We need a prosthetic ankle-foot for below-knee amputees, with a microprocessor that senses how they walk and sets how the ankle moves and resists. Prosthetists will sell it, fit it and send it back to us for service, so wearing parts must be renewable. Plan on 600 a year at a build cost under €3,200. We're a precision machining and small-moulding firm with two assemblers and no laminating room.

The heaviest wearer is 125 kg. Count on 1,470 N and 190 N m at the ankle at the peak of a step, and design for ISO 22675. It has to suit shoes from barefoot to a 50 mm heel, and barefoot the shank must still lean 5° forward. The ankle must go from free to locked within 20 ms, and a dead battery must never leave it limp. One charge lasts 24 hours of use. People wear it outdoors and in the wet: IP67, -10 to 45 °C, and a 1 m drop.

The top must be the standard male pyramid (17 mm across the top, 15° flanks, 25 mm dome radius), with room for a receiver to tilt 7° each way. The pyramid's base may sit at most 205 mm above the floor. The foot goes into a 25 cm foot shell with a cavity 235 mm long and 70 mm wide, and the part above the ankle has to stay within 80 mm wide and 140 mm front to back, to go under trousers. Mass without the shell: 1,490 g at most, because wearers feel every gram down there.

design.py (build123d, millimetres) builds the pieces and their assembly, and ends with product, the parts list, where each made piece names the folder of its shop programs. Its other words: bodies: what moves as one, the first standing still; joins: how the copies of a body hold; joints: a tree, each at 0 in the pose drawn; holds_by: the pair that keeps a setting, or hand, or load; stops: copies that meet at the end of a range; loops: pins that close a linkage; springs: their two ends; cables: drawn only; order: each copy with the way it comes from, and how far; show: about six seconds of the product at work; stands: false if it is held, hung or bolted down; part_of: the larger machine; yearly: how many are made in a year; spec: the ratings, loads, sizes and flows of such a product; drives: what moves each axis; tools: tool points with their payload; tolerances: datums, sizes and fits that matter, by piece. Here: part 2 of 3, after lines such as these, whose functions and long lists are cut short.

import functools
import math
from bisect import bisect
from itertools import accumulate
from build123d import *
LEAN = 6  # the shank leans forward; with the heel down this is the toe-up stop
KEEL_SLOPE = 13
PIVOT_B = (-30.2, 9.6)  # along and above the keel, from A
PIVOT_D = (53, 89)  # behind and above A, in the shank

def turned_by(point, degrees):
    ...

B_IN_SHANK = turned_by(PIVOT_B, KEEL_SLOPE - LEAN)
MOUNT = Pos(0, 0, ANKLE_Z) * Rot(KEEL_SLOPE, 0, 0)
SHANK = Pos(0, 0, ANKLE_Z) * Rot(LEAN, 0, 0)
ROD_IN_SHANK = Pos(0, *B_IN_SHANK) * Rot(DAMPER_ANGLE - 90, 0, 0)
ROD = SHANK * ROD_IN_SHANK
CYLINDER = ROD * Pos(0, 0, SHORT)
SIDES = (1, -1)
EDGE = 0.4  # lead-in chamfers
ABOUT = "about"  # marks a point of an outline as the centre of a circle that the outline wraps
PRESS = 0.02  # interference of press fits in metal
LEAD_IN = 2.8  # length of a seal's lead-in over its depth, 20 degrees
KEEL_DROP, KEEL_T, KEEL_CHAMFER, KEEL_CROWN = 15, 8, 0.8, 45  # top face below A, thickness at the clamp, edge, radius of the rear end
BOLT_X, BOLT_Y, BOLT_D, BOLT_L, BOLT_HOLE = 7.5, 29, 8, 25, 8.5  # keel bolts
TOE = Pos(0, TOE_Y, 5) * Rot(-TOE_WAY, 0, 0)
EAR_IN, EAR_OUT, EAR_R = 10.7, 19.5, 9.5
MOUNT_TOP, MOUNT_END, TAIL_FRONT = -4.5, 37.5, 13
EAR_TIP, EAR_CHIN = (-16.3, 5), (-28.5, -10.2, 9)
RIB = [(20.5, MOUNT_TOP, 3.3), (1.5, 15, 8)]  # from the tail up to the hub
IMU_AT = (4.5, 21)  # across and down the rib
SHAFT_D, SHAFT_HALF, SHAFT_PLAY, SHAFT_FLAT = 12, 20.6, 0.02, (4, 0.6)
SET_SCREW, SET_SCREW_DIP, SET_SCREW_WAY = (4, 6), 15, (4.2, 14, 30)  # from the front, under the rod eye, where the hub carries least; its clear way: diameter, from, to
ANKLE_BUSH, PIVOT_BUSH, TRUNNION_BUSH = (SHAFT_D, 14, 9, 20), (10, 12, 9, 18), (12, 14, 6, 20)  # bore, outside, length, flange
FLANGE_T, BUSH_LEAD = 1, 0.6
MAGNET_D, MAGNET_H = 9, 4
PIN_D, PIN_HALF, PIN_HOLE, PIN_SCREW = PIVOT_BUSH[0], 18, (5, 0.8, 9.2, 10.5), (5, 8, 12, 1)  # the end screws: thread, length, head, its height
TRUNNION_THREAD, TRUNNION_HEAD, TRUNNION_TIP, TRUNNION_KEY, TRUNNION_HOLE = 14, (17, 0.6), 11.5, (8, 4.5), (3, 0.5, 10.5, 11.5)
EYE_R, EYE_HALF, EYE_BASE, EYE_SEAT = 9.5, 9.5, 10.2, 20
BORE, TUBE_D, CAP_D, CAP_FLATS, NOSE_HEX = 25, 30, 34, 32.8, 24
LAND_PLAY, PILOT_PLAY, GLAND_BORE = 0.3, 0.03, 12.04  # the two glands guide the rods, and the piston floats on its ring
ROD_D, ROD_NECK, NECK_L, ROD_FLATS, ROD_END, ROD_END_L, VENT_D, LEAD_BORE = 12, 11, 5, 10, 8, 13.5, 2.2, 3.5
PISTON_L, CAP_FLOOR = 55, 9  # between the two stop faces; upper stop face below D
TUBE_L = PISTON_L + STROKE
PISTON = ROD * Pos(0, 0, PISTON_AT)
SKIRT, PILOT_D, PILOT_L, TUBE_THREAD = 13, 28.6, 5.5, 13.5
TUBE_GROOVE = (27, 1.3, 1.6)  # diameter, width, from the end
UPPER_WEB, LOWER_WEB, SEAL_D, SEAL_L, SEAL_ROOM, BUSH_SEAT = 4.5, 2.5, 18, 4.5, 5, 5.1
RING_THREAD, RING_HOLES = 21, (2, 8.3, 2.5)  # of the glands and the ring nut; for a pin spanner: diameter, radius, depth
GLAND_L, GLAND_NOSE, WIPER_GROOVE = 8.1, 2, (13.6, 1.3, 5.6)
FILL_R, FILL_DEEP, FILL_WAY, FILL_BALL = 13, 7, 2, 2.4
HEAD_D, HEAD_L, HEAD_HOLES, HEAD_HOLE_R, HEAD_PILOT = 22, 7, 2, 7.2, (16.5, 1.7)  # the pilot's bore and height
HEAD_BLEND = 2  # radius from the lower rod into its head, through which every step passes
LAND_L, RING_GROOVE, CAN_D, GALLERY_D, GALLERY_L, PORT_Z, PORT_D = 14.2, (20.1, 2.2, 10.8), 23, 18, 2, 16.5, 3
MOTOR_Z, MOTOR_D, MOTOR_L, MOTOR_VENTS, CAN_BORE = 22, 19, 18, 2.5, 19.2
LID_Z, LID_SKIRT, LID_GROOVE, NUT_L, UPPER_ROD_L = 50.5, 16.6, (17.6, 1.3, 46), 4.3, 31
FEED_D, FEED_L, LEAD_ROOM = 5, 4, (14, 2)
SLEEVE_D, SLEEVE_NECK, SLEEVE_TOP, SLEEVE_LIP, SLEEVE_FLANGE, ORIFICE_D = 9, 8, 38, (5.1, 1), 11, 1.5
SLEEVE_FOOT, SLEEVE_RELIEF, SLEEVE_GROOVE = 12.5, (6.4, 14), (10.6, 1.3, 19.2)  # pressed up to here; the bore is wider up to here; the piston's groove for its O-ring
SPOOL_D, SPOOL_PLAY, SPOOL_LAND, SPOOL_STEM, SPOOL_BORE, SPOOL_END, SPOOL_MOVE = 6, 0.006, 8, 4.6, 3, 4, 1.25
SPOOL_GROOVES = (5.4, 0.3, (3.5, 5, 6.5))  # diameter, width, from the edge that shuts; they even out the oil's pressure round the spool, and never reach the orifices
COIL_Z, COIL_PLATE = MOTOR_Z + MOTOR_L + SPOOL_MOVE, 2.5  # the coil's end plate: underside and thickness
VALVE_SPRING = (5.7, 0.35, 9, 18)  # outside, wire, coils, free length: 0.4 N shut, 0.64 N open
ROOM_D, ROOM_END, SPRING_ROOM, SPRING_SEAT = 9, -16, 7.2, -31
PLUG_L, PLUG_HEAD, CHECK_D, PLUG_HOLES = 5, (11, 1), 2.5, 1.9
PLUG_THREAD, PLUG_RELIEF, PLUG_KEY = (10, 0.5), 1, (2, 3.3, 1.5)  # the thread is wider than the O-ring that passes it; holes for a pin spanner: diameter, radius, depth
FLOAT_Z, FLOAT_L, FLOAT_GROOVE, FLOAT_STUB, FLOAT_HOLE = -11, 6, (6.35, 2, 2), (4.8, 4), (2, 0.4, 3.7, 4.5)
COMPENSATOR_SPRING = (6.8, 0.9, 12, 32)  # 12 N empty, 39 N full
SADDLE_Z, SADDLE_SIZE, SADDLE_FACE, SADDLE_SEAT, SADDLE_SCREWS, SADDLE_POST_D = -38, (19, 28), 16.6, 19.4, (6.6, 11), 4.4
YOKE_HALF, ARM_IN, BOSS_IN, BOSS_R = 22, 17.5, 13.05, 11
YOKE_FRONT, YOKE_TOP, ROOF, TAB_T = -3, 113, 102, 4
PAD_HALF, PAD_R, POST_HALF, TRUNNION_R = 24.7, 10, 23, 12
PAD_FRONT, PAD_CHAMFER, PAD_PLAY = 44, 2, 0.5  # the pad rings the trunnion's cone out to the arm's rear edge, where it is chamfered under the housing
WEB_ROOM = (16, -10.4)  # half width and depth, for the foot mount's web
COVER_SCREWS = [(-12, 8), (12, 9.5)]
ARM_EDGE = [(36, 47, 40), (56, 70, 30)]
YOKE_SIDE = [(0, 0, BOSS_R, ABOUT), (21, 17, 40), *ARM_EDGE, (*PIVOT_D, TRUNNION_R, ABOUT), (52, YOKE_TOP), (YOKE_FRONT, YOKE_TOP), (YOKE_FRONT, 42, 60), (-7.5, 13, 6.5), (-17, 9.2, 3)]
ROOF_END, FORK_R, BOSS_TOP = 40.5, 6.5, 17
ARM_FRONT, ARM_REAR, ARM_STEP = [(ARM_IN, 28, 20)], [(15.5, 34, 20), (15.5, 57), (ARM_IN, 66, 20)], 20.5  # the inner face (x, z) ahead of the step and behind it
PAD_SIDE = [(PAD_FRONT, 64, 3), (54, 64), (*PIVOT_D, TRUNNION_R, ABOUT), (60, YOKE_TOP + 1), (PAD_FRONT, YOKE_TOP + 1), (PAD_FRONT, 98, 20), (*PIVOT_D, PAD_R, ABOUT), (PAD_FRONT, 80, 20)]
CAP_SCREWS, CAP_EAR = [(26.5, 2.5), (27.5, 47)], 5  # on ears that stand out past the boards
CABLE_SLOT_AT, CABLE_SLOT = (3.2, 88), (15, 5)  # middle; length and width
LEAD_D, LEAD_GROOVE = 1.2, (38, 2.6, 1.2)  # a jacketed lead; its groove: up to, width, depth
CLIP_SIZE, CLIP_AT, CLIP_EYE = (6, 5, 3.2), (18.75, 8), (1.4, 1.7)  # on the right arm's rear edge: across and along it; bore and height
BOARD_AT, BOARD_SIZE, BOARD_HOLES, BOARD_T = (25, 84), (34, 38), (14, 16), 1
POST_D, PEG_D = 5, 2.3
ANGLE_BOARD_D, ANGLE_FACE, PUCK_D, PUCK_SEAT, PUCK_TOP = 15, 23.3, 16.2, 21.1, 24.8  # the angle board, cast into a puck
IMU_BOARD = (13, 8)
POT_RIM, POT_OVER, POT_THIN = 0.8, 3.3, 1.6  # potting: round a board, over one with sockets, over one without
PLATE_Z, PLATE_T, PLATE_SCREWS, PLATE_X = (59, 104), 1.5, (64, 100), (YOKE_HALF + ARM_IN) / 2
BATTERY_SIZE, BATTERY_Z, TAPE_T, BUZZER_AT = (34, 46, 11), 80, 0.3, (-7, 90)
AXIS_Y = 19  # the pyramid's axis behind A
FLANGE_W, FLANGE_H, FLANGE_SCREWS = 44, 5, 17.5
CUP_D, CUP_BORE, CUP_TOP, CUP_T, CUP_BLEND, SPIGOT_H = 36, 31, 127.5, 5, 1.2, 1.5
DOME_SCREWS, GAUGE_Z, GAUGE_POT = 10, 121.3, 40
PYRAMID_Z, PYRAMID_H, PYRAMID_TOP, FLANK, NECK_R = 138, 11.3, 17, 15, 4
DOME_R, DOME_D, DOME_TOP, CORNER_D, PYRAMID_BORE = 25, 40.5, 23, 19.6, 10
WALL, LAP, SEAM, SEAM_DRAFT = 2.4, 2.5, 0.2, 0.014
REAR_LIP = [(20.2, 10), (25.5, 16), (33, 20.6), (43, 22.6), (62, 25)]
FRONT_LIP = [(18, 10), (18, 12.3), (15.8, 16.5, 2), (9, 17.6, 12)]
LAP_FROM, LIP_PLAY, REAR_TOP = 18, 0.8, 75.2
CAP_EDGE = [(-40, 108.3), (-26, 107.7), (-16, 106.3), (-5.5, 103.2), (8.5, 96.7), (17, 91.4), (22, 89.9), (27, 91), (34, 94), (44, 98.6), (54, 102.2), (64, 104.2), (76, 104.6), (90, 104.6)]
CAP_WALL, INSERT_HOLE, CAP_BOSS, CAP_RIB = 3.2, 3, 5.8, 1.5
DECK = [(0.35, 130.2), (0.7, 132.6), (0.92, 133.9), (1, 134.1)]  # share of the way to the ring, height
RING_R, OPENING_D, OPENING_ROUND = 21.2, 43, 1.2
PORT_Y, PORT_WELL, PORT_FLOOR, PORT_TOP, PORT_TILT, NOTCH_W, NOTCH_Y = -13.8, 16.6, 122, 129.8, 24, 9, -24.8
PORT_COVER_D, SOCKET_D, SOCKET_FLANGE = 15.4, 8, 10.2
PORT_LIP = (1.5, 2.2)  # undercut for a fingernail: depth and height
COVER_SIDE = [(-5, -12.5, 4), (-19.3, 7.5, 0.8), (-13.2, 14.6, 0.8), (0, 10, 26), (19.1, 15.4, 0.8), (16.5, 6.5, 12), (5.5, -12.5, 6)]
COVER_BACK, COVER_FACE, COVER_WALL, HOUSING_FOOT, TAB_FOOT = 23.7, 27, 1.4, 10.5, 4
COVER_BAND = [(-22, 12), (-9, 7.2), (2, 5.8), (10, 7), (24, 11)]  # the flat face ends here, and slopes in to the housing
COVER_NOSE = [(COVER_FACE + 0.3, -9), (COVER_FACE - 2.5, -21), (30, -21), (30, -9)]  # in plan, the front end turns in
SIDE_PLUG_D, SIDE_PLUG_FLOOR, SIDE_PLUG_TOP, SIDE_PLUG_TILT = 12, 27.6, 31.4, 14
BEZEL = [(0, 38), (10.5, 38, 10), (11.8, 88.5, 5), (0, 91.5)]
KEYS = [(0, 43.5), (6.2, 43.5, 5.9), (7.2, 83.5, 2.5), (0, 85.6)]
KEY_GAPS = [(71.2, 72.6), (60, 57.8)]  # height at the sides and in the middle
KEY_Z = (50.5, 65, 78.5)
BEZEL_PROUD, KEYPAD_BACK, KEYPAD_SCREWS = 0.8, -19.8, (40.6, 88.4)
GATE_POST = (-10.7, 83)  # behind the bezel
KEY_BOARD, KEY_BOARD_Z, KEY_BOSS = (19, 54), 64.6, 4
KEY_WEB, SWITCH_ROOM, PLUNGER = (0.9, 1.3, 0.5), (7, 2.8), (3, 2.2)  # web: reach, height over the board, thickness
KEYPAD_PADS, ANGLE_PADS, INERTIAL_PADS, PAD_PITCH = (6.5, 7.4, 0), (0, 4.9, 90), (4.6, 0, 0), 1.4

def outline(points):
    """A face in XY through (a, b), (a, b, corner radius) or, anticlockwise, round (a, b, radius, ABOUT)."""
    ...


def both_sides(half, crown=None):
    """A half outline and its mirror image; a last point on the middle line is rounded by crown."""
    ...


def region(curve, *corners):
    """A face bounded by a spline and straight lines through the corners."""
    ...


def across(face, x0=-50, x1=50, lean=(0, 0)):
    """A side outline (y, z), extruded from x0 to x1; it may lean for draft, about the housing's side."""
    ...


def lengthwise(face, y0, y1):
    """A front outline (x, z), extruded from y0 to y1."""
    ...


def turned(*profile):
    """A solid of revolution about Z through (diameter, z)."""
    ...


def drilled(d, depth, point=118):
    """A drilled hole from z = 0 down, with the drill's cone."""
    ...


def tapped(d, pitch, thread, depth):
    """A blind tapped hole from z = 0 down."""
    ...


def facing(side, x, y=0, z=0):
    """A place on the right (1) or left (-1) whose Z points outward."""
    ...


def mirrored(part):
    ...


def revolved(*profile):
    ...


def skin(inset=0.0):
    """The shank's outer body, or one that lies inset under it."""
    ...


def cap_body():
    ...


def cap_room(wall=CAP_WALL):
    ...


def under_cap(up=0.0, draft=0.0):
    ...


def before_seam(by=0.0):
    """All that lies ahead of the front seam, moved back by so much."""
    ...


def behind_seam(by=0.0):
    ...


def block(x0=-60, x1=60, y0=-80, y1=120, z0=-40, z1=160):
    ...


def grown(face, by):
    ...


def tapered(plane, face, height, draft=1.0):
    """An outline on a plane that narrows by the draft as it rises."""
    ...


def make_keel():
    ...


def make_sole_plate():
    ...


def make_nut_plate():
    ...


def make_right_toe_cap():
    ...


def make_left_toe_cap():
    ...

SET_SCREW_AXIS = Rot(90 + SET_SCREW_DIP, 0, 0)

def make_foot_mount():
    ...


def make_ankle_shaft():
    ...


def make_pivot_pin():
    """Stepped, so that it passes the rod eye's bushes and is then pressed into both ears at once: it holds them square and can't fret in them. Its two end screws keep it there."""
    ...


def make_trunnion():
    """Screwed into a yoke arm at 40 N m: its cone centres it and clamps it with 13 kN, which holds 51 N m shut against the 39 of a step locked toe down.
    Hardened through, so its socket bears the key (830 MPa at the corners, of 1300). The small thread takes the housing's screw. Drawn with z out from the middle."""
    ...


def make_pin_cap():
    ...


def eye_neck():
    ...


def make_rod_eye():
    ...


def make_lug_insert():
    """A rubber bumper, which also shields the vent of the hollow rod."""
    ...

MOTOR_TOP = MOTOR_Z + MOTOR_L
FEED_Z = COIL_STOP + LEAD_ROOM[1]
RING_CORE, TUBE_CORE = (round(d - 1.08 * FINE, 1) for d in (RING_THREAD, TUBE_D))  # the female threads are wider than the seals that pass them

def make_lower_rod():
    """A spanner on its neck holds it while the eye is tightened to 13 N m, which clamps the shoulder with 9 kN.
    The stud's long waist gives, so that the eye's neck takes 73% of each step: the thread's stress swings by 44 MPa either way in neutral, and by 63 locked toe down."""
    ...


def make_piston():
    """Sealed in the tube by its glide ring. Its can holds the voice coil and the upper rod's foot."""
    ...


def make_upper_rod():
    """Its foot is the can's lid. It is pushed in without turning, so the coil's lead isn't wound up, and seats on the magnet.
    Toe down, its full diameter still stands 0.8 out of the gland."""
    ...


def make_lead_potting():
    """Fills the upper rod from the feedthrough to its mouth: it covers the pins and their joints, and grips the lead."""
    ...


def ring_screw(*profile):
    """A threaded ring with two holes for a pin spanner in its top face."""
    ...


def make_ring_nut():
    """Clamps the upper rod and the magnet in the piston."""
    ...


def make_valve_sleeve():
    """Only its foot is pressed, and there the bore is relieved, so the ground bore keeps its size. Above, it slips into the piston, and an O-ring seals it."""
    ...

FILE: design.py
def make_valve_spool():
    """A tube, so that pressure is balanced; drawn with its edge halfway across the orifices, which it overlaps by 0.5 when shut.
    It is ground to the sleeve's bore: locked, the ankle gives 0.2 degrees a second at its rated moment, and 2 a minute in standing."""
    d, end, land, top = SPOOL_D - SPOOL_PLAY, SPOOL_END - 0.04, PORT_Z + SPOOL_LAND, COIL_Z + COIL_PLATE - 0.3
    groove, wide, places = SPOOL_GROOVES
    grooves = [(x, PORT_Z + place + up) for place in places for x, up in ((d, 0), (groove, 0), (groove, wide), (d, wide))]
    return revolved((SPOOL_BORE, PORT_Z), (d, PORT_Z), *grooves, (d, land), (SPOOL_STEM, land), (SPOOL_STEM, COIL_Z), (end, COIL_Z), (end, top), (SPOOL_BORE, top))


def coil_spring(spring, fitted):
    outside, wire, *_ = spring
    return revolved((outside - 2 * wire, 0), (outside, 0), (outside, fitted), (outside - 2 * wire, fitted))


def make_valve_spring():
    """Shuts the valve when the coil has no current."""
    return coil_spring(VALVE_SPRING, SLEEVE_TOP - SLEEVE_LIP[1] - PORT_Z - SPOOL_LAND)


def make_orifice_plug():
    """Carries the restrictor, through which only slow, thermal flow fills the compensator, and the check valve, which lets it out freely. Its head takes the oil's pressure.
    It is screwed in, so that the floating piston's O-ring can be renewed."""
    d, under, (key, radius, deep) = PLUG_THREAD[0], PLUG_L - PLUG_HEAD[1], PLUG_KEY
    with BuildPart() as plug:
        add(turned((0, 0), (d - 2 * EDGE, 0), (d, EDGE), (d, under - PLUG_RELIEF), (d - 0.6, under - PLUG_RELIEF), (d - 0.6, under), (PLUG_HEAD[0], under), (PLUG_HEAD[0], PLUG_L), (0, PLUG_L)))
        with Locations(*((0, side * radius, PLUG_L) for side in SIDES)):
            add(drilled(key, deep), mode=Mode.SUBTRACT)
        with Locations(*((side * PLUG_HOLES, 0) for side in SIDES)):
            Hole(CHECK_D / 2)
    return plug.part


def make_floating_piston():
    """While the damper is filled and closed, a threaded rod through the vent holds it where it is drawn; let go, it charges the oil to 4 bar."""
    d, (groove, wide, at), (stub, long) = ROOM_D - 0.06, FLOAT_GROOVE, FLOAT_STUB
    with BuildPart() as piston:
        add(turned((0, -long), (stub - 0.6, -long), (stub, 0.5 - long), (stub, 0), (d, 0), (d, at), (groove, at), (groove, at + wide), (d, at + wide), (d, FLOAT_L - EDGE), (d - 2 * EDGE, FLOAT_L), (0, FLOAT_L)))
        with Locations(Location((0, 0, -long), (180, 0, 0))):
            add(tapped(*FLOAT_HOLE), mode=Mode.SUBTRACT)
    return piston.part


def make_compensator_spring():
    return coil_spring(COMPENSATOR_SPRING, FLOAT_Z - SPRING_SEAT)


def make_cylinder_tube():
    pilot, (groove, wide, at) = PILOT_D - PILOT_PLAY, TUBE_GROOVE
    end = [(BORE, LEAD_IN * EDGE), (BORE + 2 * EDGE, 0), (pilot - 0.6, 0), (pilot, 0.5), (pilot, at), (groove, at), (groove, at + wide), (pilot, at + wide), (pilot, PILOT_L), (TUBE_D, PILOT_L + 0.7),
           (TUBE_D, TUBE_THREAD), (pilot, TUBE_THREAD), (pilot, TUBE_THREAD + 2), (TUBE_D, TUBE_THREAD + 2)]
    return revolved(*end, *((d, TUBE_L - z) for d, z in end[::-1]))


UPPER_L, LOWER_L = (web + SEAL_ROOM + GLAND_L for web in (UPPER_WEB, LOWER_WEB))
SKIRT_RELIEF = PILOT_L - 0.5  # the thread's relief ends so far from the stop face


def end_cap(web, *outside):
    """Both caps, drawn from the face that stops the piston, with the rod leaving along Z."""
    shoulder, top = web + SEAL_ROOM + GLAND_NOSE, web + SEAL_ROOM + GLAND_L
    return turned((ROD_D + 0.3, 0), (PILOT_D, 0), (PILOT_D, LEAD_IN * (TUBE_CORE - PILOT_D) / 2 - SKIRT_RELIEF), (TUBE_CORE, -SKIRT_RELIEF), (TUBE_D, -SKIRT_RELIEF), (TUBE_D, -SKIRT), (CAP_D - 2 * EDGE, -SKIRT), (CAP_D, EDGE - SKIRT),
                  *outside, (RING_THREAD, top), (RING_THREAD, shoulder), (SEAL_D + 0.6, shoulder), (SEAL_D, shoulder - 0.3 * LEAD_IN), (SEAL_D, web), (ROD_D + 0.3, web))


def make_upper_cap():
    seat = TRUNNION_BUSH[1]
    with BuildPart() as cap:
        add(end_cap(UPPER_WEB, (CAP_D, UPPER_L - 1), (CAP_D - 2, UPPER_L)))
        add(block(-CAP_FLATS / 2, CAP_FLATS / 2), mode=Mode.INTERSECT)
        for side in SIDES:
            with Locations(facing(side, CAP_FLATS / 2, 0, CAP_FLOOR)):
                add(turned((0, 0), (seat + 2 * EDGE, 0), (seat, -EDGE), (seat, -BUSH_SEAT), (0, -BUSH_SEAT)), mode=Mode.SUBTRACT)
        with Locations((0, -FILL_R, UPPER_L)):  # fill port, shut by a ball and a set screw
            add([tapped(3, 0.5, FILL_DEEP - 1, FILL_DEEP), drilled(FILL_WAY, UPPER_L + 0.2)], mode=Mode.SUBTRACT)
    return cap.part


def make_lower_cap():
    with BuildPart() as cap:
        add(end_cap(LOWER_WEB, (CAP_D, LOWER_WEB - 1), (CAP_D - 2, LOWER_WEB), (NOSE_HEX + 2.5, LOWER_WEB), (NOSE_HEX + 2.5, LOWER_L - 2), (NOSE_HEX - 0.5, LOWER_L)))
        with BuildSketch(Plane.XY.offset(LOWER_WEB)):
            Circle(CAP_D)
            RegularPolygon(NOSE_HEX / 2, 6, major_radius=False, mode=Mode.SUBTRACT)
        extrude(amount=LOWER_L, mode=Mode.SUBTRACT)
        chamfer(cap.faces().filter_by(Plane.XY).sort_by_distance((0, 0, 0))[0].inner_wires()[0].edges(), HEAD_BLEND)  # clears the blend under the rod's head at the toe-down stop
    return cap.part


def make_gland():
    """Guides the rod, backs the seal and carries the wiper. Its nose centres it in the seal's bore; its thread takes the seal's 4.4 kN."""
    nose, (groove, wide, at) = SEAL_D - PILOT_PLAY, WIPER_GROOVE
    return ring_screw((ROD_D + 0.6, 0), (nose - 0.6, 0), (nose, 0.3), (nose, GLAND_NOSE), (RING_THREAD - 1, GLAND_NOSE), (RING_THREAD, GLAND_NOSE + 0.5), (RING_THREAD, GLAND_L),
                      (GLAND_BORE, GLAND_L), (GLAND_BORE, at + wide), (groove, at + wide), (groove, at), (GLAND_BORE, at), (GLAND_BORE, 0.3))


SADDLE_POSTS = [(side * SADDLE_SCREWS[0], side * SADDLE_SCREWS[1]) for side in SIDES]


def make_board_saddle():
    """Carries the valve board on the tube, whose axis is Y here."""
    with BuildPart() as saddle:
        add(tapered(Plane.XY.offset(11), card(SADDLE_SIZE), SADDLE_FACE - 11))
        with Locations(*((*post, SADDLE_FACE) for post in SADDLE_POSTS), *((-x, y, SADDLE_FACE) for x, y in SADDLE_POSTS)):
            Cylinder(SADDLE_POST_D / 2, SADDLE_SEAT - SADDLE_FACE, align=(Align.CENTER, Align.CENTER, Align.MIN))
        Cylinder(TUBE_D / 2 + 0.05, 40, rotation=(90, 0, 0), mode=Mode.SUBTRACT)
        with Locations(*SADDLE_POSTS):
            Hole(0.9, 40)
    return saddle.part


# ---------------------------------------------------------------- shank
def corners(a, b):
    return [(i * a, k * b) for i in SIDES for k in SIDES]


POSTS = [(BOARD_AT[0] + y, BOARD_AT[1] + z) for y, z in corners(*BOARD_HOLES)]
PEG_POST = POSTS[1]  # it stands on the arm's load line, so it has a peg in place of a tapped hole
SCREW_POSTS = [post for post in POSTS if post != PEG_POST]
CAP_POSTS = [(side * x, y) for x, y in CAP_SCREWS for side in SIDES]
FLANGE_POSTS = [(x, AXIS_Y + y) for x, y in corners(FLANGE_SCREWS, FLANGE_SCREWS)]
DOME_POSTS = [turned_by((DOME_SCREWS, 0), 45 + 90 * k) for k in range(4)]
M2_HOLE, M2_DEEP_HOLE, M5_HOLE, M5_DEEP_HOLE = (2, 0.4, 3.7, 4.5), (2, 0.4, 6.9, 7.6), (5, 0.8, 6.3, 7.6), (5, 0.8, 8.3, 9.6)  # diameter, pitch, thread, drill


def fork(arm, roof):
    return outline(both_sides([(BOSS_IN, -20), (BOSS_IN, BOSS_TOP), *arm, (ARM_IN, roof, FORK_R)]))


def lead_groove():
    with BuildSketch() as groove:
        SlotCenterPoint((0, LEAD_GROOVE[0] / 2), (0, LEAD_GROOVE[0]), LEAD_GROOVE[1])
    return groove.face()


def web_room():
    return outline(both_sides([(WEB_ROOM[0], -20), (WEB_ROOM[0], 2 * BOSS_TOP, FORK_R)]))


def make_yoke():
    with BuildPart() as yoke:
        add(across(outline(PAD_SIDE), -PAD_HALF, PAD_HALF))
        chamfer([edge for edge in yoke.edges().filter_by(Plane.YZ) if edge.center().Y > PIVOT_D[0]], PAD_CHAMFER)
        add(across(outline(YOKE_SIDE)), mode=Mode.INTERSECT)
        add(across(outline(YOKE_SIDE), -YOKE_HALF, YOKE_HALF))
        for places, d, half in ((POSTS, POST_D, POST_HALF), ([PEG_POST], PEG_D, PAD_HALF)):
            with BuildSketch(Plane.YZ):
                with Locations(*places):
                    Circle(d / 2)
            extrude(amount=half, both=True)
        with BuildSketch(Plane.XY.offset(YOKE_TOP)):
            for x, y in CAP_SCREWS:
                SlotCenterPoint((0, y), (x, y), CAP_EAR)
        extrude(amount=-TAB_T)
        for room, y0, y1 in ((web_room(), -30, WEB_ROOM[1]), (fork(ARM_FRONT, ROOF), -30, ARM_STEP), (fork(ARM_REAR, ROOF), ARM_STEP, ROOF_END), (fork(ARM_REAR, YOKE_TOP - TAB_T), ROOF_END, 80)):
            add(lengthwise(room, y0, y1), mode=Mode.SUBTRACT)
        with Locations((0, AXIS_Y, YOKE_TOP)):  # pilot for the load element
            add(turned((0, 0), (CUP_BORE - 0.04, 0), (CUP_BORE - 0.04, SPIGOT_H), (0, SPIGOT_H)))
        with BuildSketch(*(facing(side, PAD_HALF, *CABLE_SLOT_AT) for side in SIDES)):
            SlotOverall(*CABLE_SLOT, rotation=90)
        extrude(amount=-PAD_HALF, mode=Mode.SUBTRACT)
        with Locations(facing(1, YOKE_HALF)):
            Hole(PUCK_D / 2, YOKE_HALF - PUCK_SEAT)
        add(across(lead_groove(), YOKE_HALF - LEAD_GROOVE[2], YOKE_HALF), mode=Mode.SUBTRACT)
        for side in SIDES:
            with Locations(facing(side, YOKE_HALF)):
                Hole(ANKLE_BUSH[1] / 2, YOKE_HALF)
            with Locations(facing(side, PAD_HALF, *PIVOT_D)):
                CounterSinkHole(TRUNNION_THREAD / 2, TRUNNION_HEAD[0] / 2, PAD_HALF, 90)
            with Locations(*(facing(side, POST_HALF, *post) for post in SCREW_POSTS), *(Location((side * PLATE_X, YOKE_FRONT, z), (90, 0, 0)) for z in PLATE_SCREWS)):
                add(tapped(*M2_HOLE), mode=Mode.SUBTRACT)
            with Locations(*(facing(side, YOKE_HALF, *screw) for screw in COVER_SCREWS)):
                add(tapped(*M2_DEEP_HOLE), mode=Mode.SUBTRACT)
        with Locations(*((*post, YOKE_TOP) for post in FLANGE_POSTS)):
            add(tapped(*M5_DEEP_HOLE), mode=Mode.SUBTRACT)
        with Locations(*((*post, YOKE_TOP) for post in CAP_POSTS)):
            Hole(1.2, TAB_T)
    return yoke.part


def make_cable_bush():
    """Lines a cable slot of the yoke."""
    with BuildPart() as bush:
        for by, height in ((0.2, ARM_IN - YOKE_HALF), (1.8, 0.8)):
            with BuildSketch():
                SlotOverall(CABLE_SLOT[0] + by, CABLE_SLOT[1] + by, rotation=90)
                SlotOverall(CABLE_SLOT[0] - 1.4, CABLE_SLOT[1] - 1.4, rotation=90, mode=Mode.SUBTRACT)
            extrude(amount=height)
    return bush.part

def cup_outline(flange):
    foot, spigot, top = YOKE_TOP + FLANGE_H, PYRAMID_BORE - 0.04, CUP_TOP + SPIGOT_H + 0.5
    return [(CUP_BORE + 2 * EDGE, YOKE_TOP), (flange, YOKE_TOP), (flange, foot), (CUP_D, foot, CUP_BLEND), (CUP_D, CUP_TOP), (spigot, CUP_TOP), (spigot, top - EDGE), (spigot - 2 * EDGE, top),
            (0, top), (0, CUP_TOP - CUP_T), (CUP_BORE, CUP_TOP - CUP_T, CUP_BLEND), (CUP_BORE, YOKE_TOP + EDGE)]


def make_load_element():
    """A cup whose wall carries the strain gauges for load and torque. With the rated moment the blend at its foot sees 500 MPa; the potting keeps it dry."""
    with BuildPart() as cup:
        with BuildSketch(Plane.XY.offset(YOKE_TOP)):
            RectangleRounded(FLANGE_W, FLANGE_W, FLANGE_W / 2 - FLANGE_SCREWS)
            Circle(CUP_BORE / 2 + 2, mode=Mode.SUBTRACT)
            with Locations(*corners(FLANGE_SCREWS, FLANGE_SCREWS)):
                Circle(2.75, mode=Mode.SUBTRACT)
        extrude(amount=FLANGE_H)
        add(turned(*cup_outline(CUP_D + 4)))
        with Locations(*((*post, CUP_TOP) for post in DOME_POSTS)):
            Hole(2.75, CUP_T)
    return cup.part


def dome_height(d):
    return PYRAMID_Z - math.sqrt(DOME_R**2 - DOME_TOP**2 / 4) + math.sqrt(DOME_R**2 - d**2 / 4)


def flank():
    """Side outline of the pyramid."""
    top, half = PYRAMID_Z + PYRAMID_H, PYRAMID_TOP / 2
    root = half - PYRAMID_H * math.tan(math.radians(FLANK))
    return outline(both_sides([(30, CUP_TOP - 1), (30, PYRAMID_Z), (root, PYRAMID_Z, NECK_R), (half, top), (half, top + 1)]))


def pyramid_blank():
    """The turned outline (diameter, z); a third number marks a point on the dome's arc."""
    top, middle = PYRAMID_Z + PYRAMID_H, (DOME_D + DOME_TOP) / 2
    return [(DOME_D, CUP_TOP), (DOME_D, dome_height(DOME_D)), (middle, dome_height(middle), DOME_R), (DOME_TOP, PYRAMID_Z), (CORNER_D, PYRAMID_Z + 1.5), (CORNER_D, top - 3), (PYRAMID_TOP - 0.8, top),
            (PYRAMID_BORE + 2 * EDGE, top), (PYRAMID_BORE, top - EDGE), (PYRAMID_BORE, CUP_TOP + EDGE), (PYRAMID_BORE + 2 * EDGE, CUP_TOP)]


def make_pyramid():
    points = [(d / 2, z) for d, z, *_ in pyramid_blank()]
    with BuildPart() as pyramid:
        with BuildSketch(Plane.XZ):
            with BuildLine():
                ThreePointArc(*points[1:4])
                Polyline(*points[3:], *points[:2])
            make_face()
        revolve(axis=Axis.Z)
        add(across(flank()), mode=Mode.INTERSECT)
        add(lengthwise(flank(), -50, 50), mode=Mode.INTERSECT)
        with Locations(*(Location((*post, CUP_TOP), (180, 0, 0)) for post in DOME_POSTS)):
            add(tapped(*M5_HOLE), mode=Mode.SUBTRACT)
    return pyramid.part


def make_battery_plate():
    with BuildPart() as plate:
        with BuildSketch():
            with Locations((0, sum(PLATE_Z) / 2)):
                RectangleRounded(2 * PLATE_X + 5, PLATE_Z[1] - PLATE_Z[0], 2)
            with Locations(*((side * PLATE_X, z) for side in SIDES for z in PLATE_SCREWS)):
                Circle(1.2, mode=Mode.SUBTRACT)
        extrude(amount=PLATE_T)
    return plate.part


# ---------------------------------------------------------------- circuit boards
def board(face, holes=()):
    with BuildPart() as bare:
        with BuildSketch():
            add(face)
            if holes:
                with Locations(*holes):
                    Circle(1.2, mode=Mode.SUBTRACT)
        extrude(amount=BOARD_T)
    return bare.part


def card(size):
    return outline(both_sides([(size[0] / 2, -size[1] / 2, 2), (size[0] / 2, size[1] / 2, 2)]))


def make_main_board():
    return board(card(BOARD_SIZE), corners(*BOARD_HOLES))


def make_power_board():
    return board(card(BOARD_SIZE), corners(*BOARD_HOLES))


def make_valve_board():
    return board(card(SADDLE_SIZE), SADDLE_POSTS)


def make_keypad_board():
    return board(card(KEY_BOARD), [(0, z - KEY_BOARD_Z) for z in KEYPAD_SCREWS])


def make_angle_board():
    return board(Face(Wire.make_circle(ANGLE_BOARD_D / 2)))


def make_inertial_board():
    return board(card(IMU_BOARD))


def potting(size, under, over, holes=(), hole=POST_D):
    """Dam and fill round a board and its parts, up to its plugs' wires; it can be peeled off for repair. The screws stay free."""
    with BuildPart() as fill:
        with BuildSketch(Plane.XY.offset(-under)):
            add(grown(card(size), POT_RIM))
            if holes:
                with Locations(*holes):
                    Circle(hole / 2, mode=Mode.SUBTRACT)
        extrude(amount=under + BOARD_T + over)
        chamfer(fill.faces().sort_by(Axis.Z)[-1].outer_wire().edges(), POT_RIM / 2)
        extrude(card(size), amount=BOARD_T, mode=Mode.SUBTRACT)
    return fill.part


def back_potting(size, y, thick):
    """Over the wire pads on a board's back, between its two screws; the rest of such a board is varnished."""
    with BuildPart() as fill:
        with BuildSketch():
            with Locations((0, y)):
                RectangleRounded(*size, 0.8)
        extrude(amount=-thick)
    return fill.part


def make_angle_potting():
    """Cast all round the angle board, its parts and the joints of its lead, in a cup that centres the board; then bonded into the yoke's seat."""
    back = ANGLE_FACE + BOARD_T
    with BuildPart() as fill:
        add(disc(PUCK_D - 0.1, PUCK_TOP - PUCK_SEAT).moved(Pos(0, 0, back - PUCK_TOP)))
        add(make_angle_board(), mode=Mode.SUBTRACT)
        add(Solid.make_cylinder(LEAD_D / 2, PUCK_D / 2, Plane((*ANGLE_PADS[:2], BOARD_T + LEAD_D / 3), z_dir=(0, 1, 0))), mode=Mode.SUBTRACT)  # the lead, which it grips
    return fill.part


def make_gauge_potting():
    with BuildPart() as fill:
        add(tube(CUP_D, GAUGE_POT, YOKE_TOP + FLANGE_H, CUP_TOP))
        add([make_load_element(), make_strain_gauges()], mode=Mode.SUBTRACT)
    return fill.part


# ---------------------------------------------------------------- covers; the panels' lips lie under the housing halves
LEAF, LIP = 1.25, 1.05  # the housing's and the panels' share of the wall in a lap
LEAD_NOTCH = (4, 1.1, 17)  # in the tab, over the angle board's lead: width, depth, up to
TAB = [(-15.2, TAB_FOOT + 2, 1.5), (-8, TAB_FOOT, 1.5), (-8, 12.2, 1), (8, 12.2, 1), (8, TAB_FOOT, 1.5), (14.8, TAB_FOOT + 1, 1.5), (17.5, 14.4), (-11, 14.4)]


def side_well():
    """Seat of the side plug and of the screw under it."""
    top, floor = SIDE_PLUG_TOP + 6, SIDE_PLUG_FLOOR
    return facing(1, 0, *PIVOT_D) * turned((0, 20), (3.4, 20), (3.4, floor - 1.7), (6.8, floor), (SIDE_PLUG_D, floor), (SIDE_PLUG_D + 0.2, top), (0, top))


def pad_room():
    """A shallow dish in the housing's wall, round the trunnion's head and the yoke's pad."""
    d, edge, floor = 2 * (TRUNNION_R + PAD_PLAY), PAD_HALF - PAD_CHAMFER, PAD_HALF + TRUNNION_HEAD[1]
    return facing(1, 0, *PIVOT_D) * turned((0, ARM_IN), (d + edge - ARM_IN, ARM_IN), (d, edge), (d - 2 * (floor - edge), floor, 2), (0, floor))


def tab_holes():
    return [facing(1, 15, *screw) * Solid.make_cylinder(1.2, 20) for screw in COVER_SCREWS]


def make_right_housing():
    with BuildPart() as half:
        add(skin())
        add(skin(WALL), mode=Mode.SUBTRACT)
        add(under_cap(-SEAM, SEAM_DRAFT), mode=Mode.INTERSECT)
        add(block(x0=SEAM / 2, z0=HOUSING_FOOT), mode=Mode.INTERSECT)
        add([before_seam(SEAM), behind_seam(SEAM)], mode=Mode.SUBTRACT)
        for lap in (before_seam(LAP + SEAM), behind_seam(LAP + SEAM)):
            add(skin(LEAF) & (lap & block(z0=LAP_FROM - SEAM)), mode=Mode.SUBTRACT)
        add(across(outline(TAB), YOKE_HALF, COVER_BACK))
        add(across(grown(outline(COVER_SIDE), SEAM), COVER_BACK, 40), mode=Mode.SUBTRACT)
        add(block(x0=COVER_BACK, y0=17.5, y1=25, z1=COVER_SIDE[4][1] - 0.6), mode=Mode.SUBTRACT)
        add([block(x0=10, x1=YOKE_HALF, y0=-20, y1=25, z1=LAP_FROM + 1), block(x0=10, x1=COVER_BACK, y0=-8, y1=8, z1=TAB[2][1] - 0.9)], mode=Mode.SUBTRACT)
        add(block(x0=10, x1=YOKE_HALF + LEAD_NOTCH[1], y0=-LEAD_NOTCH[0] / 2, y1=LEAD_NOTCH[0] / 2, z1=LEAD_NOTCH[2]), mode=Mode.SUBTRACT)
        foot = PAD_HALF + TRUNNION_HEAD[1]
        add(skin(LEAF) & facing(1, 0, *PIVOT_D) * turned((0, foot), (SIDE_PLUG_D + 3.4, foot), (SIDE_PLUG_D + 3.9, 38), (0, 38)))
        add([side_well(), pad_room(), *tab_holes()], mode=Mode.SUBTRACT)
    return half.part


def make_left_housing():
    return mirrored(make_right_housing())


def bezel_outline():
    return outline(both_sides(BEZEL, 30))


def keys_outline():
    return outline(both_sides(KEYS, 14))


def rod_notch(play):
    """In the front panel's lip, behind its edge, for the rod eye's neck."""
    return ROD_IN_SHANK * Solid.extrude(grown(eye_neck(), play), (0, 0, 30))


def make_front_panel():
    ear_tip = turned_by((EAR_TIP[0] + 2 + LIP_PLAY, EAR_TIP[1] - 2.6), KEEL_SLOPE - LEAN)
    with BuildPart() as panel:
        add(skin())
        add(skin(WALL), mode=Mode.SUBTRACT)
        add(before_seam(LAP), mode=Mode.INTERSECT)
        beyond = block(z0=0) - before_seam()
        add([(beyond & block(z0=LAP_FROM)) - skin(WALL - LIP), beyond & block(z1=LAP_FROM)], mode=Mode.SUBTRACT)
        add(block(z0=CAP_EDGE[0][1] - 2.5), mode=Mode.SUBTRACT)
        add(across(outline([(-50, -3), (ear_tip[0], -3), ear_tip, (*B_IN_SHANK, EAR_R + LIP_PLAY, ABOUT), (-50, B_IN_SHANK[1] + EAR_R + LIP_PLAY)])), mode=Mode.SUBTRACT)
        add([block(z1=TAB_FOOT + 3), lengthwise(outline(both_sides(FRONT_LIP)), -40, -15), rod_notch(0.4)], mode=Mode.SUBTRACT)
        add(lengthwise(grown(bezel_outline(), 0.05), -40, -15), mode=Mode.SUBTRACT)
    return panel.part


def under_rear_lip():
    return across(region(REAR_LIP, (REAR_LIP[-1][0], -9), (10, -9), (10, REAR_LIP[0][1])))


def make_rear_panel():
    with BuildPart() as panel:
        add(skin())
        add(skin(WALL), mode=Mode.SUBTRACT)
        add(behind_seam(LAP), mode=Mode.INTERSECT)
        beyond = block(z0=0) - behind_seam()
        add([(beyond & block(z0=LAP_FROM)) - skin(WALL - LIP), beyond & block(z1=LAP_FROM)], mode=Mode.SUBTRACT)
        add([under_rear_lip(), block(z0=REAR_TOP)], mode=Mode.SUBTRACT)
    return panel.part


def port_outline():
    return outline([(-NOTCH_W / 2, NOTCH_Y, 1.5), (NOTCH_W / 2, NOTCH_Y, 1.5), (0, PORT_Y, PORT_WELL / 2, ABOUT)])


def port_well():
    return Solid.make_loft([(Pos(0, 0, z) * grown(port_outline(), by)).outer_wire() for z, by in ((PORT_FLOOR, -0.1), (PYRAMID_Z, 0.2))], ruled=True)


def make_top_cap():
    with BuildPart() as inside:
        add(Solid.make_loft([(Pos(0, 0, z) * grown(port_outline(), by)).outer_wire() for z, by in ((PORT_FLOOR - 2, 1.8), (PYRAMID_Z, 2.1))], ruled=True))
        with Locations(*CAP_POSTS):
            add(turned((0, YOKE_TOP), (CAP_BOSS, YOKE_TOP), (CAP_BOSS + 0.6, PYRAMID_Z), (0, PYRAMID_Z)))
        for x, y in CAP_POSTS:  # a rib ties each boss to the wall
            add(across(outline([(y - CAP_RIB / 2, YOKE_TOP), (y + CAP_RIB / 2, YOKE_TOP), (y + CAP_RIB / 2 + 0.3, PYRAMID_Z), (y - CAP_RIB / 2 - 0.3, PYRAMID_Z)]), x, 1.5 * x))
        add(cap_room(CAP_WALL / 2), mode=Mode.INTERSECT)
    with BuildPart() as cap:
        add(cap_body())
        add(cap_room(), mode=Mode.SUBTRACT)
        add(under_cap(), mode=Mode.SUBTRACT)
        add(inside.part)
        for post in CAP_POSTS:  # for heat-set inserts, cored up to the deck
            add(Pos(*post) * turned((0, YOKE_TOP), (INSERT_HOLE, YOKE_TOP), (INSERT_HOLE - 0.5, PYRAMID_Z), (0, PYRAMID_Z)) & cap_room(CAP_WALL - 0.8), mode=Mode.SUBTRACT)
        add(port_well(), mode=Mode.SUBTRACT)
        with Locations((0, PORT_Y, PORT_FLOOR)):
            Hole(SOCKET_D / 2 + 0.1, 3)
        with Locations((0, AXIS_Y, DECK[-1][1] - 0.1)):  # the rolled edge leaves the receiver room to tilt
            add(turned((0, -6), (OPENING_D, -6), (OPENING_D, -0.7, OPENING_ROUND), (OPENING_D + 6, 1), (0, 1)), mode=Mode.SUBTRACT)
    return cap.part


def slanted_plug(d, top, tilt):
    """A round rubber plug whose face is tilted about X."""
    with BuildPart() as plug:
        Cylinder(d / 2, 20, align=(Align.CENTER, Align.CENTER, Align.MIN))
        split(bisect_by=Plane(Pos(0, 0, top) * Rot(tilt, 0, 0)), keep=Keep.BOTTOM)
        fillet(plug.faces().sort_by(Axis.Z)[-1].edges(), 0.7)
    return plug.part


def make_port_cover():
    with BuildPart() as cover:
        add(slanted_plug(PORT_COVER_D, PORT_TOP - PORT_FLOOR, PORT_TILT))
        add(slanted_plug(SOCKET_FLANGE - 0.45, PORT_TOP - PORT_FLOOR - 2.6, PORT_TILT), mode=Mode.SUBTRACT)  # grips the socket's flange
        add(block(y1=PORT_LIP[0] - PORT_COVER_D / 2, z1=PORT_LIP[1]), mode=Mode.SUBTRACT)
    return cover.part


def make_side_plug():
    return slanted_plug(SIDE_PLUG_D + 0.4, SIDE_PLUG_TOP - SIDE_PLUG_FLOOR, SIDE_PLUG_TILT)


def make_right_ankle_cover():
    face, middle = outline(COVER_SIDE), COVER_BACK + 0.5
    band = [Plane.YZ.offset(x) * region([(y, z + up) for y, z in COVER_BAND], (COVER_BAND[-1][0], 30), (COVER_BAND[0][0], 30)) for x, up in ((COVER_FACE + 0.3, -1), (COVER_FACE - 2.1, 7))]
    with BuildPart() as cover:
        add(across(face, COVER_BACK, COVER_FACE))
        chamfer(cover.faces().sort_by(Axis.X)[-1].edges(), 0.4)
        add(across(face, YOKE_HALF + 0.1, COVER_BACK) & block(z1=TAB_FOOT - 0.4))
        add(across(grown(face, -COVER_WALL), YOKE_HALF, middle + 0.8) & block(z1=TAB_FOOT), mode=Mode.SUBTRACT)
        add(facing(1, YOKE_HALF) * Solid.make_cylinder(PUCK_D / 2 + 0.3, middle + 0.8 - YOKE_HALF), mode=Mode.SUBTRACT)  # over the angle board
        add(Solid.make_loft([f.outer_wire() for f in band], ruled=True), mode=Mode.SUBTRACT)
        extrude(outline(COVER_NOSE), amount=30, both=True, mode=Mode.SUBTRACT)
        with Locations(*(facing(1, COVER_FACE, *screw) for screw in COVER_SCREWS)):
            CounterBoreHole(1.2, 2.2, COVER_FACE - COVER_BACK - 1, 6)
    return cover.part


def make_left_ankle_cover():
    return mirrored(make_right_ankle_cover())


def make_bezel():
    with BuildPart() as bezel:
        add(lengthwise(bezel_outline(), -40, -15))
        add(skin(-BEZEL_PROUD), mode=Mode.INTERSECT)
        add(skin(WALL - 0.3), mode=Mode.SUBTRACT)
        with Locations(*(Location((0, KEYPAD_BACK, z), (-90, 0, 0)) for z in KEYPAD_SCREWS)):
            add(turned((0, 0), (KEY_BOSS, 0), (KEY_BOSS + 0.2, -6.2), (0, -6.2)))
            Hole(0.9, 5.6)
        with Locations(Location((GATE_POST[0], KEYPAD_BACK, GATE_POST[1]), (-90, 0, 0))):
            add(turned((0, 0), (1.5, 0), (1.7, -3.6), (0, -3.6)))
        add(lengthwise(keys_outline(), -40, -15), mode=Mode.SUBTRACT)
    return bezel.part


def make_keypad():
    """A mat whose rim is bonded to the board and shuts the switches in. Each key hangs on a thin web, with a plunger 0.1 over its switch."""
    reach, clear, thick = KEY_WEB
    web = KEYPAD_BACK - clear - thick
    with BuildPart() as mat:
        add(lengthwise(Pos(0, KEY_BOARD_Z) * card(KEY_BOARD), -40, KEYPAD_BACK))
        add(skin(WALL + 0.1), mode=Mode.INTERSECT)
        add(lengthwise(grown(keys_outline(), reach), -40, web), mode=Mode.SUBTRACT)
    with BuildSketch() as faces:
        add(grown(keys_outline(), -0.25))
        for sides, middle in KEY_GAPS:
            with BuildLine():
                ThreePointArc((-9, sides + (sides - middle) * 0.7), (0, middle), (9, sides + (sides - middle) * 0.7))
            trace(line_width=0.6, mode=Mode.SUBTRACT)
    with BuildPart() as pad:
        add([lengthwise(key, -40, web) for key in faces.faces()])
        add(skin(-BEZEL_PROUD - 0.3), mode=Mode.INTERSECT)
        add(mat.part)
        add(lengthwise(grown(keys_outline(), reach), web + thick, KEYPAD_BACK), mode=Mode.SUBTRACT)
        with Locations(*(Location((0, KEYPAD_BACK, z), (90, 0, 0)) for z in KEY_Z)):
            add(turned((0, 0), (SWITCH_ROOM[0], 0), SWITCH_ROOM, (PLUNGER[0], SWITCH_ROOM[1]), PLUNGER, (0, PLUNGER[1])), mode=Mode.SUBTRACT)
        with Locations(*(Location((0, KEYPAD_BACK, z), (90, 0, 0)) for z in KEYPAD_SCREWS)):
            Cylinder(KEY_BOSS / 2 + 0.05, 16, mode=Mode.SUBTRACT)
    return pad.part


# ---------------------------------------------------------------- bought parts
def screw(d, length, head, head_h, key, dome=0.0):
    """ISO 4762, or with dome ISO 7380; the head bears on z = 0."""
    with BuildPart() as piece:
        crown = [(head, 0.15 * head_h), (0.8 * head, 0.65 * head_h), (dome, head_h)] if dome else [(head, 0.9 * head_h), (head - 0.2 * head_h, head_h)]
        add(turned((0, -length), (0.8 * d, -length), (d, 0.1 * d - length), (d, 0), (head, 0), *crown, (0, head_h)))
        with BuildSketch(Plane.XY.offset(head_h)):
            RegularPolygon(key / 2, 6, major_radius=False)
        extrude(amount=-0.55 * head_h, mode=Mode.SUBTRACT)
    return piece.part


def keyed(part, key, deep):
    with BuildPart() as piece:
        add(part)
        with BuildSketch():
            RegularPolygon(key / 2, 6, major_radius=False)
        extrude(amount=-deep, mode=Mode.SUBTRACT)
    return piece.part


def set_screw(d, length, key):
    return keyed(turned((0, -length), (0.6 * d, -length), (d, 0.2 * d - length), (d, 0), (0, 0)), key, 2)


def tube(inside, outside, z0, z1):
    return revolved((inside, z0), (outside, z0), (outside, z1), (inside, z1))


def o_ring(bore, cord):
    with BuildPart() as piece:
        Torus((bore + cord) / 2, cord / 2)
    return piece.part


def make_pin_screw():
    d, long, head, high = PIN_SCREW
    tip = -high - long
    return keyed(turned((0, tip), (0.8 * d, tip), (d, tip + 0.1 * d), (d, -high), (head, -high), (head, 0), (0, 0)), 2.5, 2.5)


def make_tapping_screw():
    with BuildPart() as piece:
        add(turned((0, -6.5), (0.4, -6.5), (2.2, -4.75), (2.2, 0), (4.2, 0), (4.2, 1), (2.8, 1.8), (0, 1.8)))
        with Locations((0, 0, 1.8)):
            Box(2.2, 0.5, 1.8, mode=Mode.SUBTRACT)
            Box(0.5, 2.2, 1.8, mode=Mode.SUBTRACT)
    return piece.part


def lined_bush(bore, outside, long, flange):
    return revolved((bore, FLANGE_T - long), (outside - 0.4, FLANGE_T - long), (outside, FLANGE_T + 0.6 - long), (outside, 0), (flange, 0), (flange, FLANGE_T), (bore, FLANGE_T, 0.9))


def make_rod_seal():
    """The heel lies on z = 0 and the lips open toward the oil."""
    middle, lip = (ROD_D + SEAL_D) / 2, SEAL_L - 0.8
    return revolved((ROD_D + 0.2, 0), (SEAL_D - 0.2, 0), (SEAL_D - 0.3, 2), (SEAL_D + 0.6, lip), (SEAL_D - 0.7, SEAL_L), (middle + 1.2, SEAL_L), (middle, 2.6), (middle - 1.2, SEAL_L), (ROD_D + 0.7, SEAL_L), (ROD_D - 0.7, lip), (ROD_D + 0.3, 2))


def make_piston_seal():
    """A glide ring with the O-ring that presses it out, drawn as one and unsqueezed."""
    groove, wide, at = RING_GROOVE
    return revolved((groove - 0.3, at + 0.2), (BORE - 1.8, at + 0.2), (BORE - 1.8, at + 0.1), (BORE + 0.3, at + 0.1), (BORE + 0.3, at + wide - 0.1), (BORE - 1.8, at + wide - 0.1), (BORE - 1.8, at + wide - 0.2), (groove - 0.3, at + wide - 0.2))


def make_voice_coil_magnet():
    """Slots in the inner pole let the oil out from under the coil."""
    floor, pole = MOTOR_Z + 3, 12.6
    with BuildPart() as magnet:
        add(turned((SLEEVE_NECK + 0.3, MOTOR_Z), (MOTOR_D, MOTOR_Z), (MOTOR_D, MOTOR_TOP), (16.4, MOTOR_TOP), (16.4, floor), (pole, floor), (pole, MOTOR_TOP), (SLEEVE_NECK + 0.3, MOTOR_TOP)))
        with BuildSketch(Plane.XY.offset(floor)):
            with PolarLocations(0, 2, 45, 180):
                Rectangle(pole + 1, MOTOR_VENTS)
        extrude(amount=MOTOR_L, mode=Mode.SUBTRACT)
    return magnet.part


def make_voice_coil():
    top = COIL_Z + COIL_PLATE
    with BuildPart() as coil:
        add(turned((SPOOL_END, COIL_Z), (13.1, COIL_Z), (13.1, MOTOR_Z + 6), (15.9, MOTOR_Z + 6), (15.9, top), (SPOOL_END, top)))
        with Locations((0, 0, top)):
            with PolarLocations(4.7, 4, 45):
                Hole(1.1, COIL_PLATE)
    return coil.part


def make_strain_gauges():
    with BuildPart() as foil:
        add(tube(CUP_D + 0.04, CUP_D + 0.6, GAUGE_Z - 2, GAUGE_Z + 2))
        add(block(x0=0), mode=Mode.INTERSECT)
    return foil.part


def make_battery():
    with BuildPart() as cell:
        Box(*BATTERY_SIZE, align=(Align.CENTER, Align.CENTER, Align.MIN))
        fillet(cell.edges().filter_by(Axis.Y).group_by(Axis.Z)[-1], 4)
    return cell.part


def make_battery_tape():
    with BuildPart() as tape:
        Box(*BATTERY_SIZE[:2], TAPE_T, align=(Align.CENTER, Align.CENTER, Align.MIN))
    return tape.part


def make_charging_socket():
    """The lead's joints lie in a boot that is moulded on."""
    return revolved((0, -17), (SOCKET_D - 2, -17), (SOCKET_D - 1, -12), (SOCKET_D, -12), (SOCKET_D, 0), (SOCKET_FLANGE, 0), (SOCKET_FLANGE, 2.5), (3.9, 2.5), (3.9, -7.5), (1.3, -7.5), (1.3, 0.5), (0, 0.5))


def make_socket_nut():
    with BuildPart() as nut:
        with BuildSketch(Plane.XY.offset(-2)):
            RegularPolygon(5, 6, major_radius=False)
            Circle(SOCKET_D / 2, mode=Mode.SUBTRACT)
        extrude(amount=-2)
    return nut.part


def make_cable_clip():
    bore, high = CLIP_EYE
    with BuildPart() as clip:
        Box(*CLIP_SIZE, align=(Align.CENTER, Align.CENTER, Align.MIN))
        fillet(clip.edges().filter_by(Axis.Y).group_by(Axis.Z)[-1], 2)
        with Locations((0, 0, high)):
            Cylinder(bore / 2, CLIP_SIZE[1], rotation=(90, 0, 0), mode=Mode.SUBTRACT)
        add(block(-bore / 4, bore / 4, z0=high), mode=Mode.SUBTRACT)
    return clip.part


def make_fill_ball():
    with BuildPart() as ball:
        Sphere(FILL_BALL / 2)
    return ball.part


def disc(d, h):
    return revolved((0, 0), (d, 0), (d, h), (0, h))


# ---------------------------------------------------------------- places
FLIP = Rot(180, 0, 0)
UPPER = CYLINDER * Pos(0, 0, -CAP_FLOOR)
LOWER = UPPER * Pos(0, 0, -TUBE_L) * Rot(0, 180, 0)
CAPS = (UPPER, LOWER)
GLANDS = [cap * Pos(0, 0, web + SEAL_ROOM) for cap, web in zip(CAPS, (UPPER_WEB, LOWER_WEB))]
SADDLE = CYLINDER * Pos(0, 0, SADDLE_Z) * Rot(90, 0, 0)
CROWN = SHANK * Pos(0, AXIS_Y, 0)
FRONT = SHANK * Location((0, YOKE_FRONT, 0), (90, 0, 0))
PORT = SHANK * Pos(0, PORT_Y, PORT_FLOOR)
MAIN_BOARD, POWER_BOARD = (SHANK * facing(side, POST_HALF, *BOARD_AT) for side in SIDES)
VALVE_BOARD = SADDLE * Pos(0, 0, SADDLE_SEAT)
KEYPAD_BOARD = SHANK * Location((0, KEYPAD_BACK + BOARD_T, KEY_BOARD_Z), (90, 0, 0))
ENCODER_BOARD = SHANK * facing(-1, -ANGLE_FACE - BOARD_T)
EDGE_SLOPE = math.degrees(math.atan2(ARM_EDGE[1][1] - ARM_EDGE[0][1], ARM_EDGE[1][0] - ARM_EDGE[0][0]))
CLIP = SHANK * Pos(0, *ARM_EDGE[0][:2]) * Rot(EDGE_SLOPE, 0, 0) * Pos(*CLIP_AT) * Rot(0, 180, 0)
RIB_SLOPE = math.degrees(math.atan2(RIB[0][1] - RIB[1][1], RIB[0][0] - RIB[1][0]))
INERTIAL_BOARD = MOUNT * Pos(0, *RIB[1][:2]) * Rot(RIB_SLOPE, 0, 0) * Pos(*IMU_AT)
BALL_Z = UPPER_L - FILL_DEEP + 0.52

if __name__ == "__main__":
    trunnion, pin_screw, pin_cap = make_trunnion(), make_pin_screw(), make_pin_cap()
    ankle_bush, pivot_bush, trunnion_bush = (lined_bush(*sizes) for sizes in (ANKLE_BUSH, PIVOT_BUSH, TRUNNION_BUSH))
    gland, rod_seal, side_plug, cable_bush = make_gland(), make_rod_seal(), make_side_plug(), make_cable_bush()
    wiper, tube_ring, keel_bolt = o_ring(ROD_D, 1), o_ring(TUBE_GROOVE[0], 1), screw(BOLT_D, BOLT_L, 14, 4.4, 5, dome=5.8)
    pyramid_screw, flange_screw, board_screw, cover_screw = screw(5, 10, 8.5, 5, 4), screw(5, 12, 8.5, 5, 4), screw(2, 4, 3.8, 2, 1.5), screw(2, 8, 3.8, 2, 1.5)
    insert, tapping_screw = tube(2, INSERT_HOLE, -4, 0), make_tapping_screw()

    side_screw = keyed(turned((0, -12), (2.4, -12), (3, -11.7), (3, -1.86), (6.72, 0), (0, 0)), 2, 1.1)
    board_potting = potting(BOARD_SIZE, POST_HALF - YOKE_HALF, POT_OVER, corners(*BOARD_HOLES))
    assembly = Compound(children=[
        MOUNT * make_keel(),  # Keel-1
        Pos() * make_sole_plate(),  # Sole plate-1
        TOE * make_right_toe_cap(),  # Right toe cap-1
        TOE * make_left_toe_cap(),  # Left toe cap-1
        MOUNT * make_foot_mount(),  # Foot mount-1
        MOUNT * Pos(0, BOLT_Y, -KEEL_DROP - KEEL_T) * make_nut_plate(),  # Nut plate-1
        *[MOUNT * Pos(side * BOLT_X, BOLT_Y, MOUNT_TOP) * keel_bolt for side in SIDES],  # Keel bolt with thread lock
        MOUNT * facing(1, 0) * Rot(0, 0, SET_SCREW_DIP - 90) * make_ankle_shaft(),  # Ankle shaft-1
        MOUNT * SET_SCREW_AXIS * Pos(0, 0, SHAFT_D / 2 - SHAFT_FLAT[1] + SET_SCREW[1]) * set_screw(*SET_SCREW, 2),  # Shaft set screw with thread lock-1
        MOUNT * facing(1, SHAFT_HALF - MAGNET_H) * disc(MAGNET_D - 0.05, MAGNET_H),  # Encoder magnet-1
        INERTIAL_BOARD * make_inertial_board(),  # Inertial board-1
        INERTIAL_BOARD * potting(IMU_BOARD, 0, POT_THIN),  # Inertial potting-1
        MOUNT * facing(1, 0, *PIVOT_B) * make_pivot_pin(),  # Pivot pin-1
        *[MOUNT * facing(side, PIN_HALF + PIN_SCREW[3], *PIVOT_B) * pin_screw for side in SIDES],  # Pin screw with thread lock
        *[MOUNT * facing(side, PIN_HALF + PIN_SCREW[3], *PIVOT_B) * pin_cap for side in SIDES],  # Pin cap
        *[ROD * facing(side, EYE_HALF) * pivot_bush for side in SIDES],  # Pivot bush
        *[SHANK * facing(side, 0, *PIVOT_D) * trunnion for side in SIDES],  # Trunnion
        *[CYLINDER * facing(side, CAP_FLATS / 2) * trunnion_bush for side in SIDES],  # Trunnion bush
        ROD * make_rod_eye(),  # Rod eye-1
        ROD * make_lug_insert(),  # Lug insert-1
        PISTON * make_lower_rod(),  # Lower rod-1
        PISTON * make_piston(),  # Piston-1
        PISTON * make_piston_seal(),  # Piston seal-1
        PISTON * make_upper_rod(),  # Upper rod-1
        PISTON * Pos(0, 0, LID_GROOVE[2] + LID_GROOVE[1] / 2) * o_ring(17.5, 1),  # Lid O-ring-1
        PISTON * Pos(0, 0, LID_Z) * make_ring_nut(),  # Ring nut-1
        PISTON * make_valve_sleeve(),  # Valve sleeve-1
        PISTON * Pos(0, 0, SLEEVE_GROOVE[2] + SLEEVE_GROOVE[1] / 2) * o_ring(SLEEVE_D, 1),  # Sleeve O-ring-1
        PISTON * make_valve_spool(),  # Valve spool-1
        PISTON * Pos(0, 0, PORT_Z + SPOOL_LAND) * make_valve_spring(),  # Valve spring-1
        PISTON * make_voice_coil_magnet(),  # Voice coil magnet-1
        PISTON * make_voice_coil(),  # Voice coil-1
        PISTON * Pos(0, 0, FEED_Z) * disc(FEED_D - 0.05, FEED_L),  # Feedthrough-1
        PISTON * make_lead_potting(),  # Lead potting-1
        PISTON * Pos(0, 0, HEAD_L - PLUG_L) * make_orifice_plug(),  # Orifice plug-1
        PISTON * Pos(PLUG_HOLES, 0, HEAD_L - PLUG_L) * tube(1, CHECK_D + PRESS, 0, PLUG_L),  # Check valve-1
        PISTON * Pos(-PLUG_HOLES, 0, HEAD_L - PLUG_L) * disc(CHECK_D + PRESS, PLUG_L),  # Restrictor-1
        PISTON * Pos(0, 0, FLOAT_Z) * make_floating_piston(),  # Floating piston-1
        PISTON * Pos(0, 0, FLOAT_Z + FLOAT_GROOVE[2] + FLOAT_GROOVE[1] / 2) * o_ring(6, 1.5),  # Floating piston O-ring-1
        PISTON * Pos(0, 0, SPRING_SEAT) * make_compensator_spring(),  # Compensator spring-1
        UPPER * Pos(0, 0, -TUBE_L) * make_cylinder_tube(),  # Cylinder tube-1
        UPPER * make_upper_cap(),  # Upper cap-1
        LOWER * make_lower_cap(),  # Lower cap-1
        *[cap * Pos(0, 0, -TUBE_GROOVE[2] - TUBE_GROOVE[1] / 2) * tube_ring for cap in CAPS],  # Tube O-ring
        *[place * FLIP * rod_seal for place in GLANDS],  # Rod seal
        *[place * gland for place in GLANDS],  # Gland
        *[place * Pos(0, 0, WIPER_GROOVE[2] + WIPER_GROOVE[1] / 2) * wiper for place in GLANDS],  # Wiper
        UPPER * Pos(0, -FILL_R, BALL_Z) * make_fill_ball(),  # Fill ball-1
        UPPER * Pos(0, -FILL_R, BALL_Z + FILL_BALL / 2 + 5) * set_screw(3, 5, 1.5),  # Fill screw-1
        SADDLE * make_board_saddle(),  # Board saddle-1
        VALVE_BOARD * make_valve_board(),  # Valve board-1
        VALVE_BOARD * potting(SADDLE_SIZE, SADDLE_SEAT - SADDLE_FACE, POT_OVER, corners(*SADDLE_SCREWS), SADDLE_POST_D),  # Valve potting-1
        *[place * tapping_screw for place in [*(VALVE_BOARD * Pos(*post, BOARD_T) for post in SADDLE_POSTS), *(KEYPAD_BOARD * Pos(0, z - KEY_BOARD_Z) * FLIP for z in KEYPAD_SCREWS)]],  # Tapping screw
        SHANK * make_yoke(),  # Yoke-1
        *[SHANK * facing(-side, -BOSS_IN) * ankle_bush for side in SIDES],  # Ankle bush
        *[SHANK * facing(side, YOKE_HALF, *CABLE_SLOT_AT) * cable_bush for side in SIDES],  # Cable bush
        CLIP * make_cable_clip(),  # Cable clip-1
        CROWN * make_load_element(),  # Load element-1
        CROWN * make_strain_gauges(),  # Strain gauges-1
        CROWN * make_gauge_potting(),  # Gauge potting-1
        CROWN * make_pyramid(),  # Pyramid-1
        *[CROWN * Pos(*post, CUP_TOP - CUP_T) * FLIP * pyramid_screw for post in DOME_POSTS],  # Pyramid screw with thread lock
        *[SHANK * Pos(*post, YOKE_TOP + FLANGE_H) * flange_screw for post in FLANGE_POSTS],  # Flange screw with thread lock
        MAIN_BOARD * make_main_board(),  # Main board-1
        POWER_BOARD * make_power_board(),  # Power board-1
        *[SHANK * facing(side, POST_HALF + BOARD_T, *post) * board_screw for side in SIDES for post in SCREW_POSTS],  # Board screw
        *[frame * board_potting for frame in (MAIN_BOARD, POWER_BOARD)],  # Board potting
        ENCODER_BOARD * make_angle_board(),  # Angle board-1
        ENCODER_BOARD * make_angle_potting(),  # Angle potting-1
        FRONT * make_battery_plate(),  # Battery plate-1
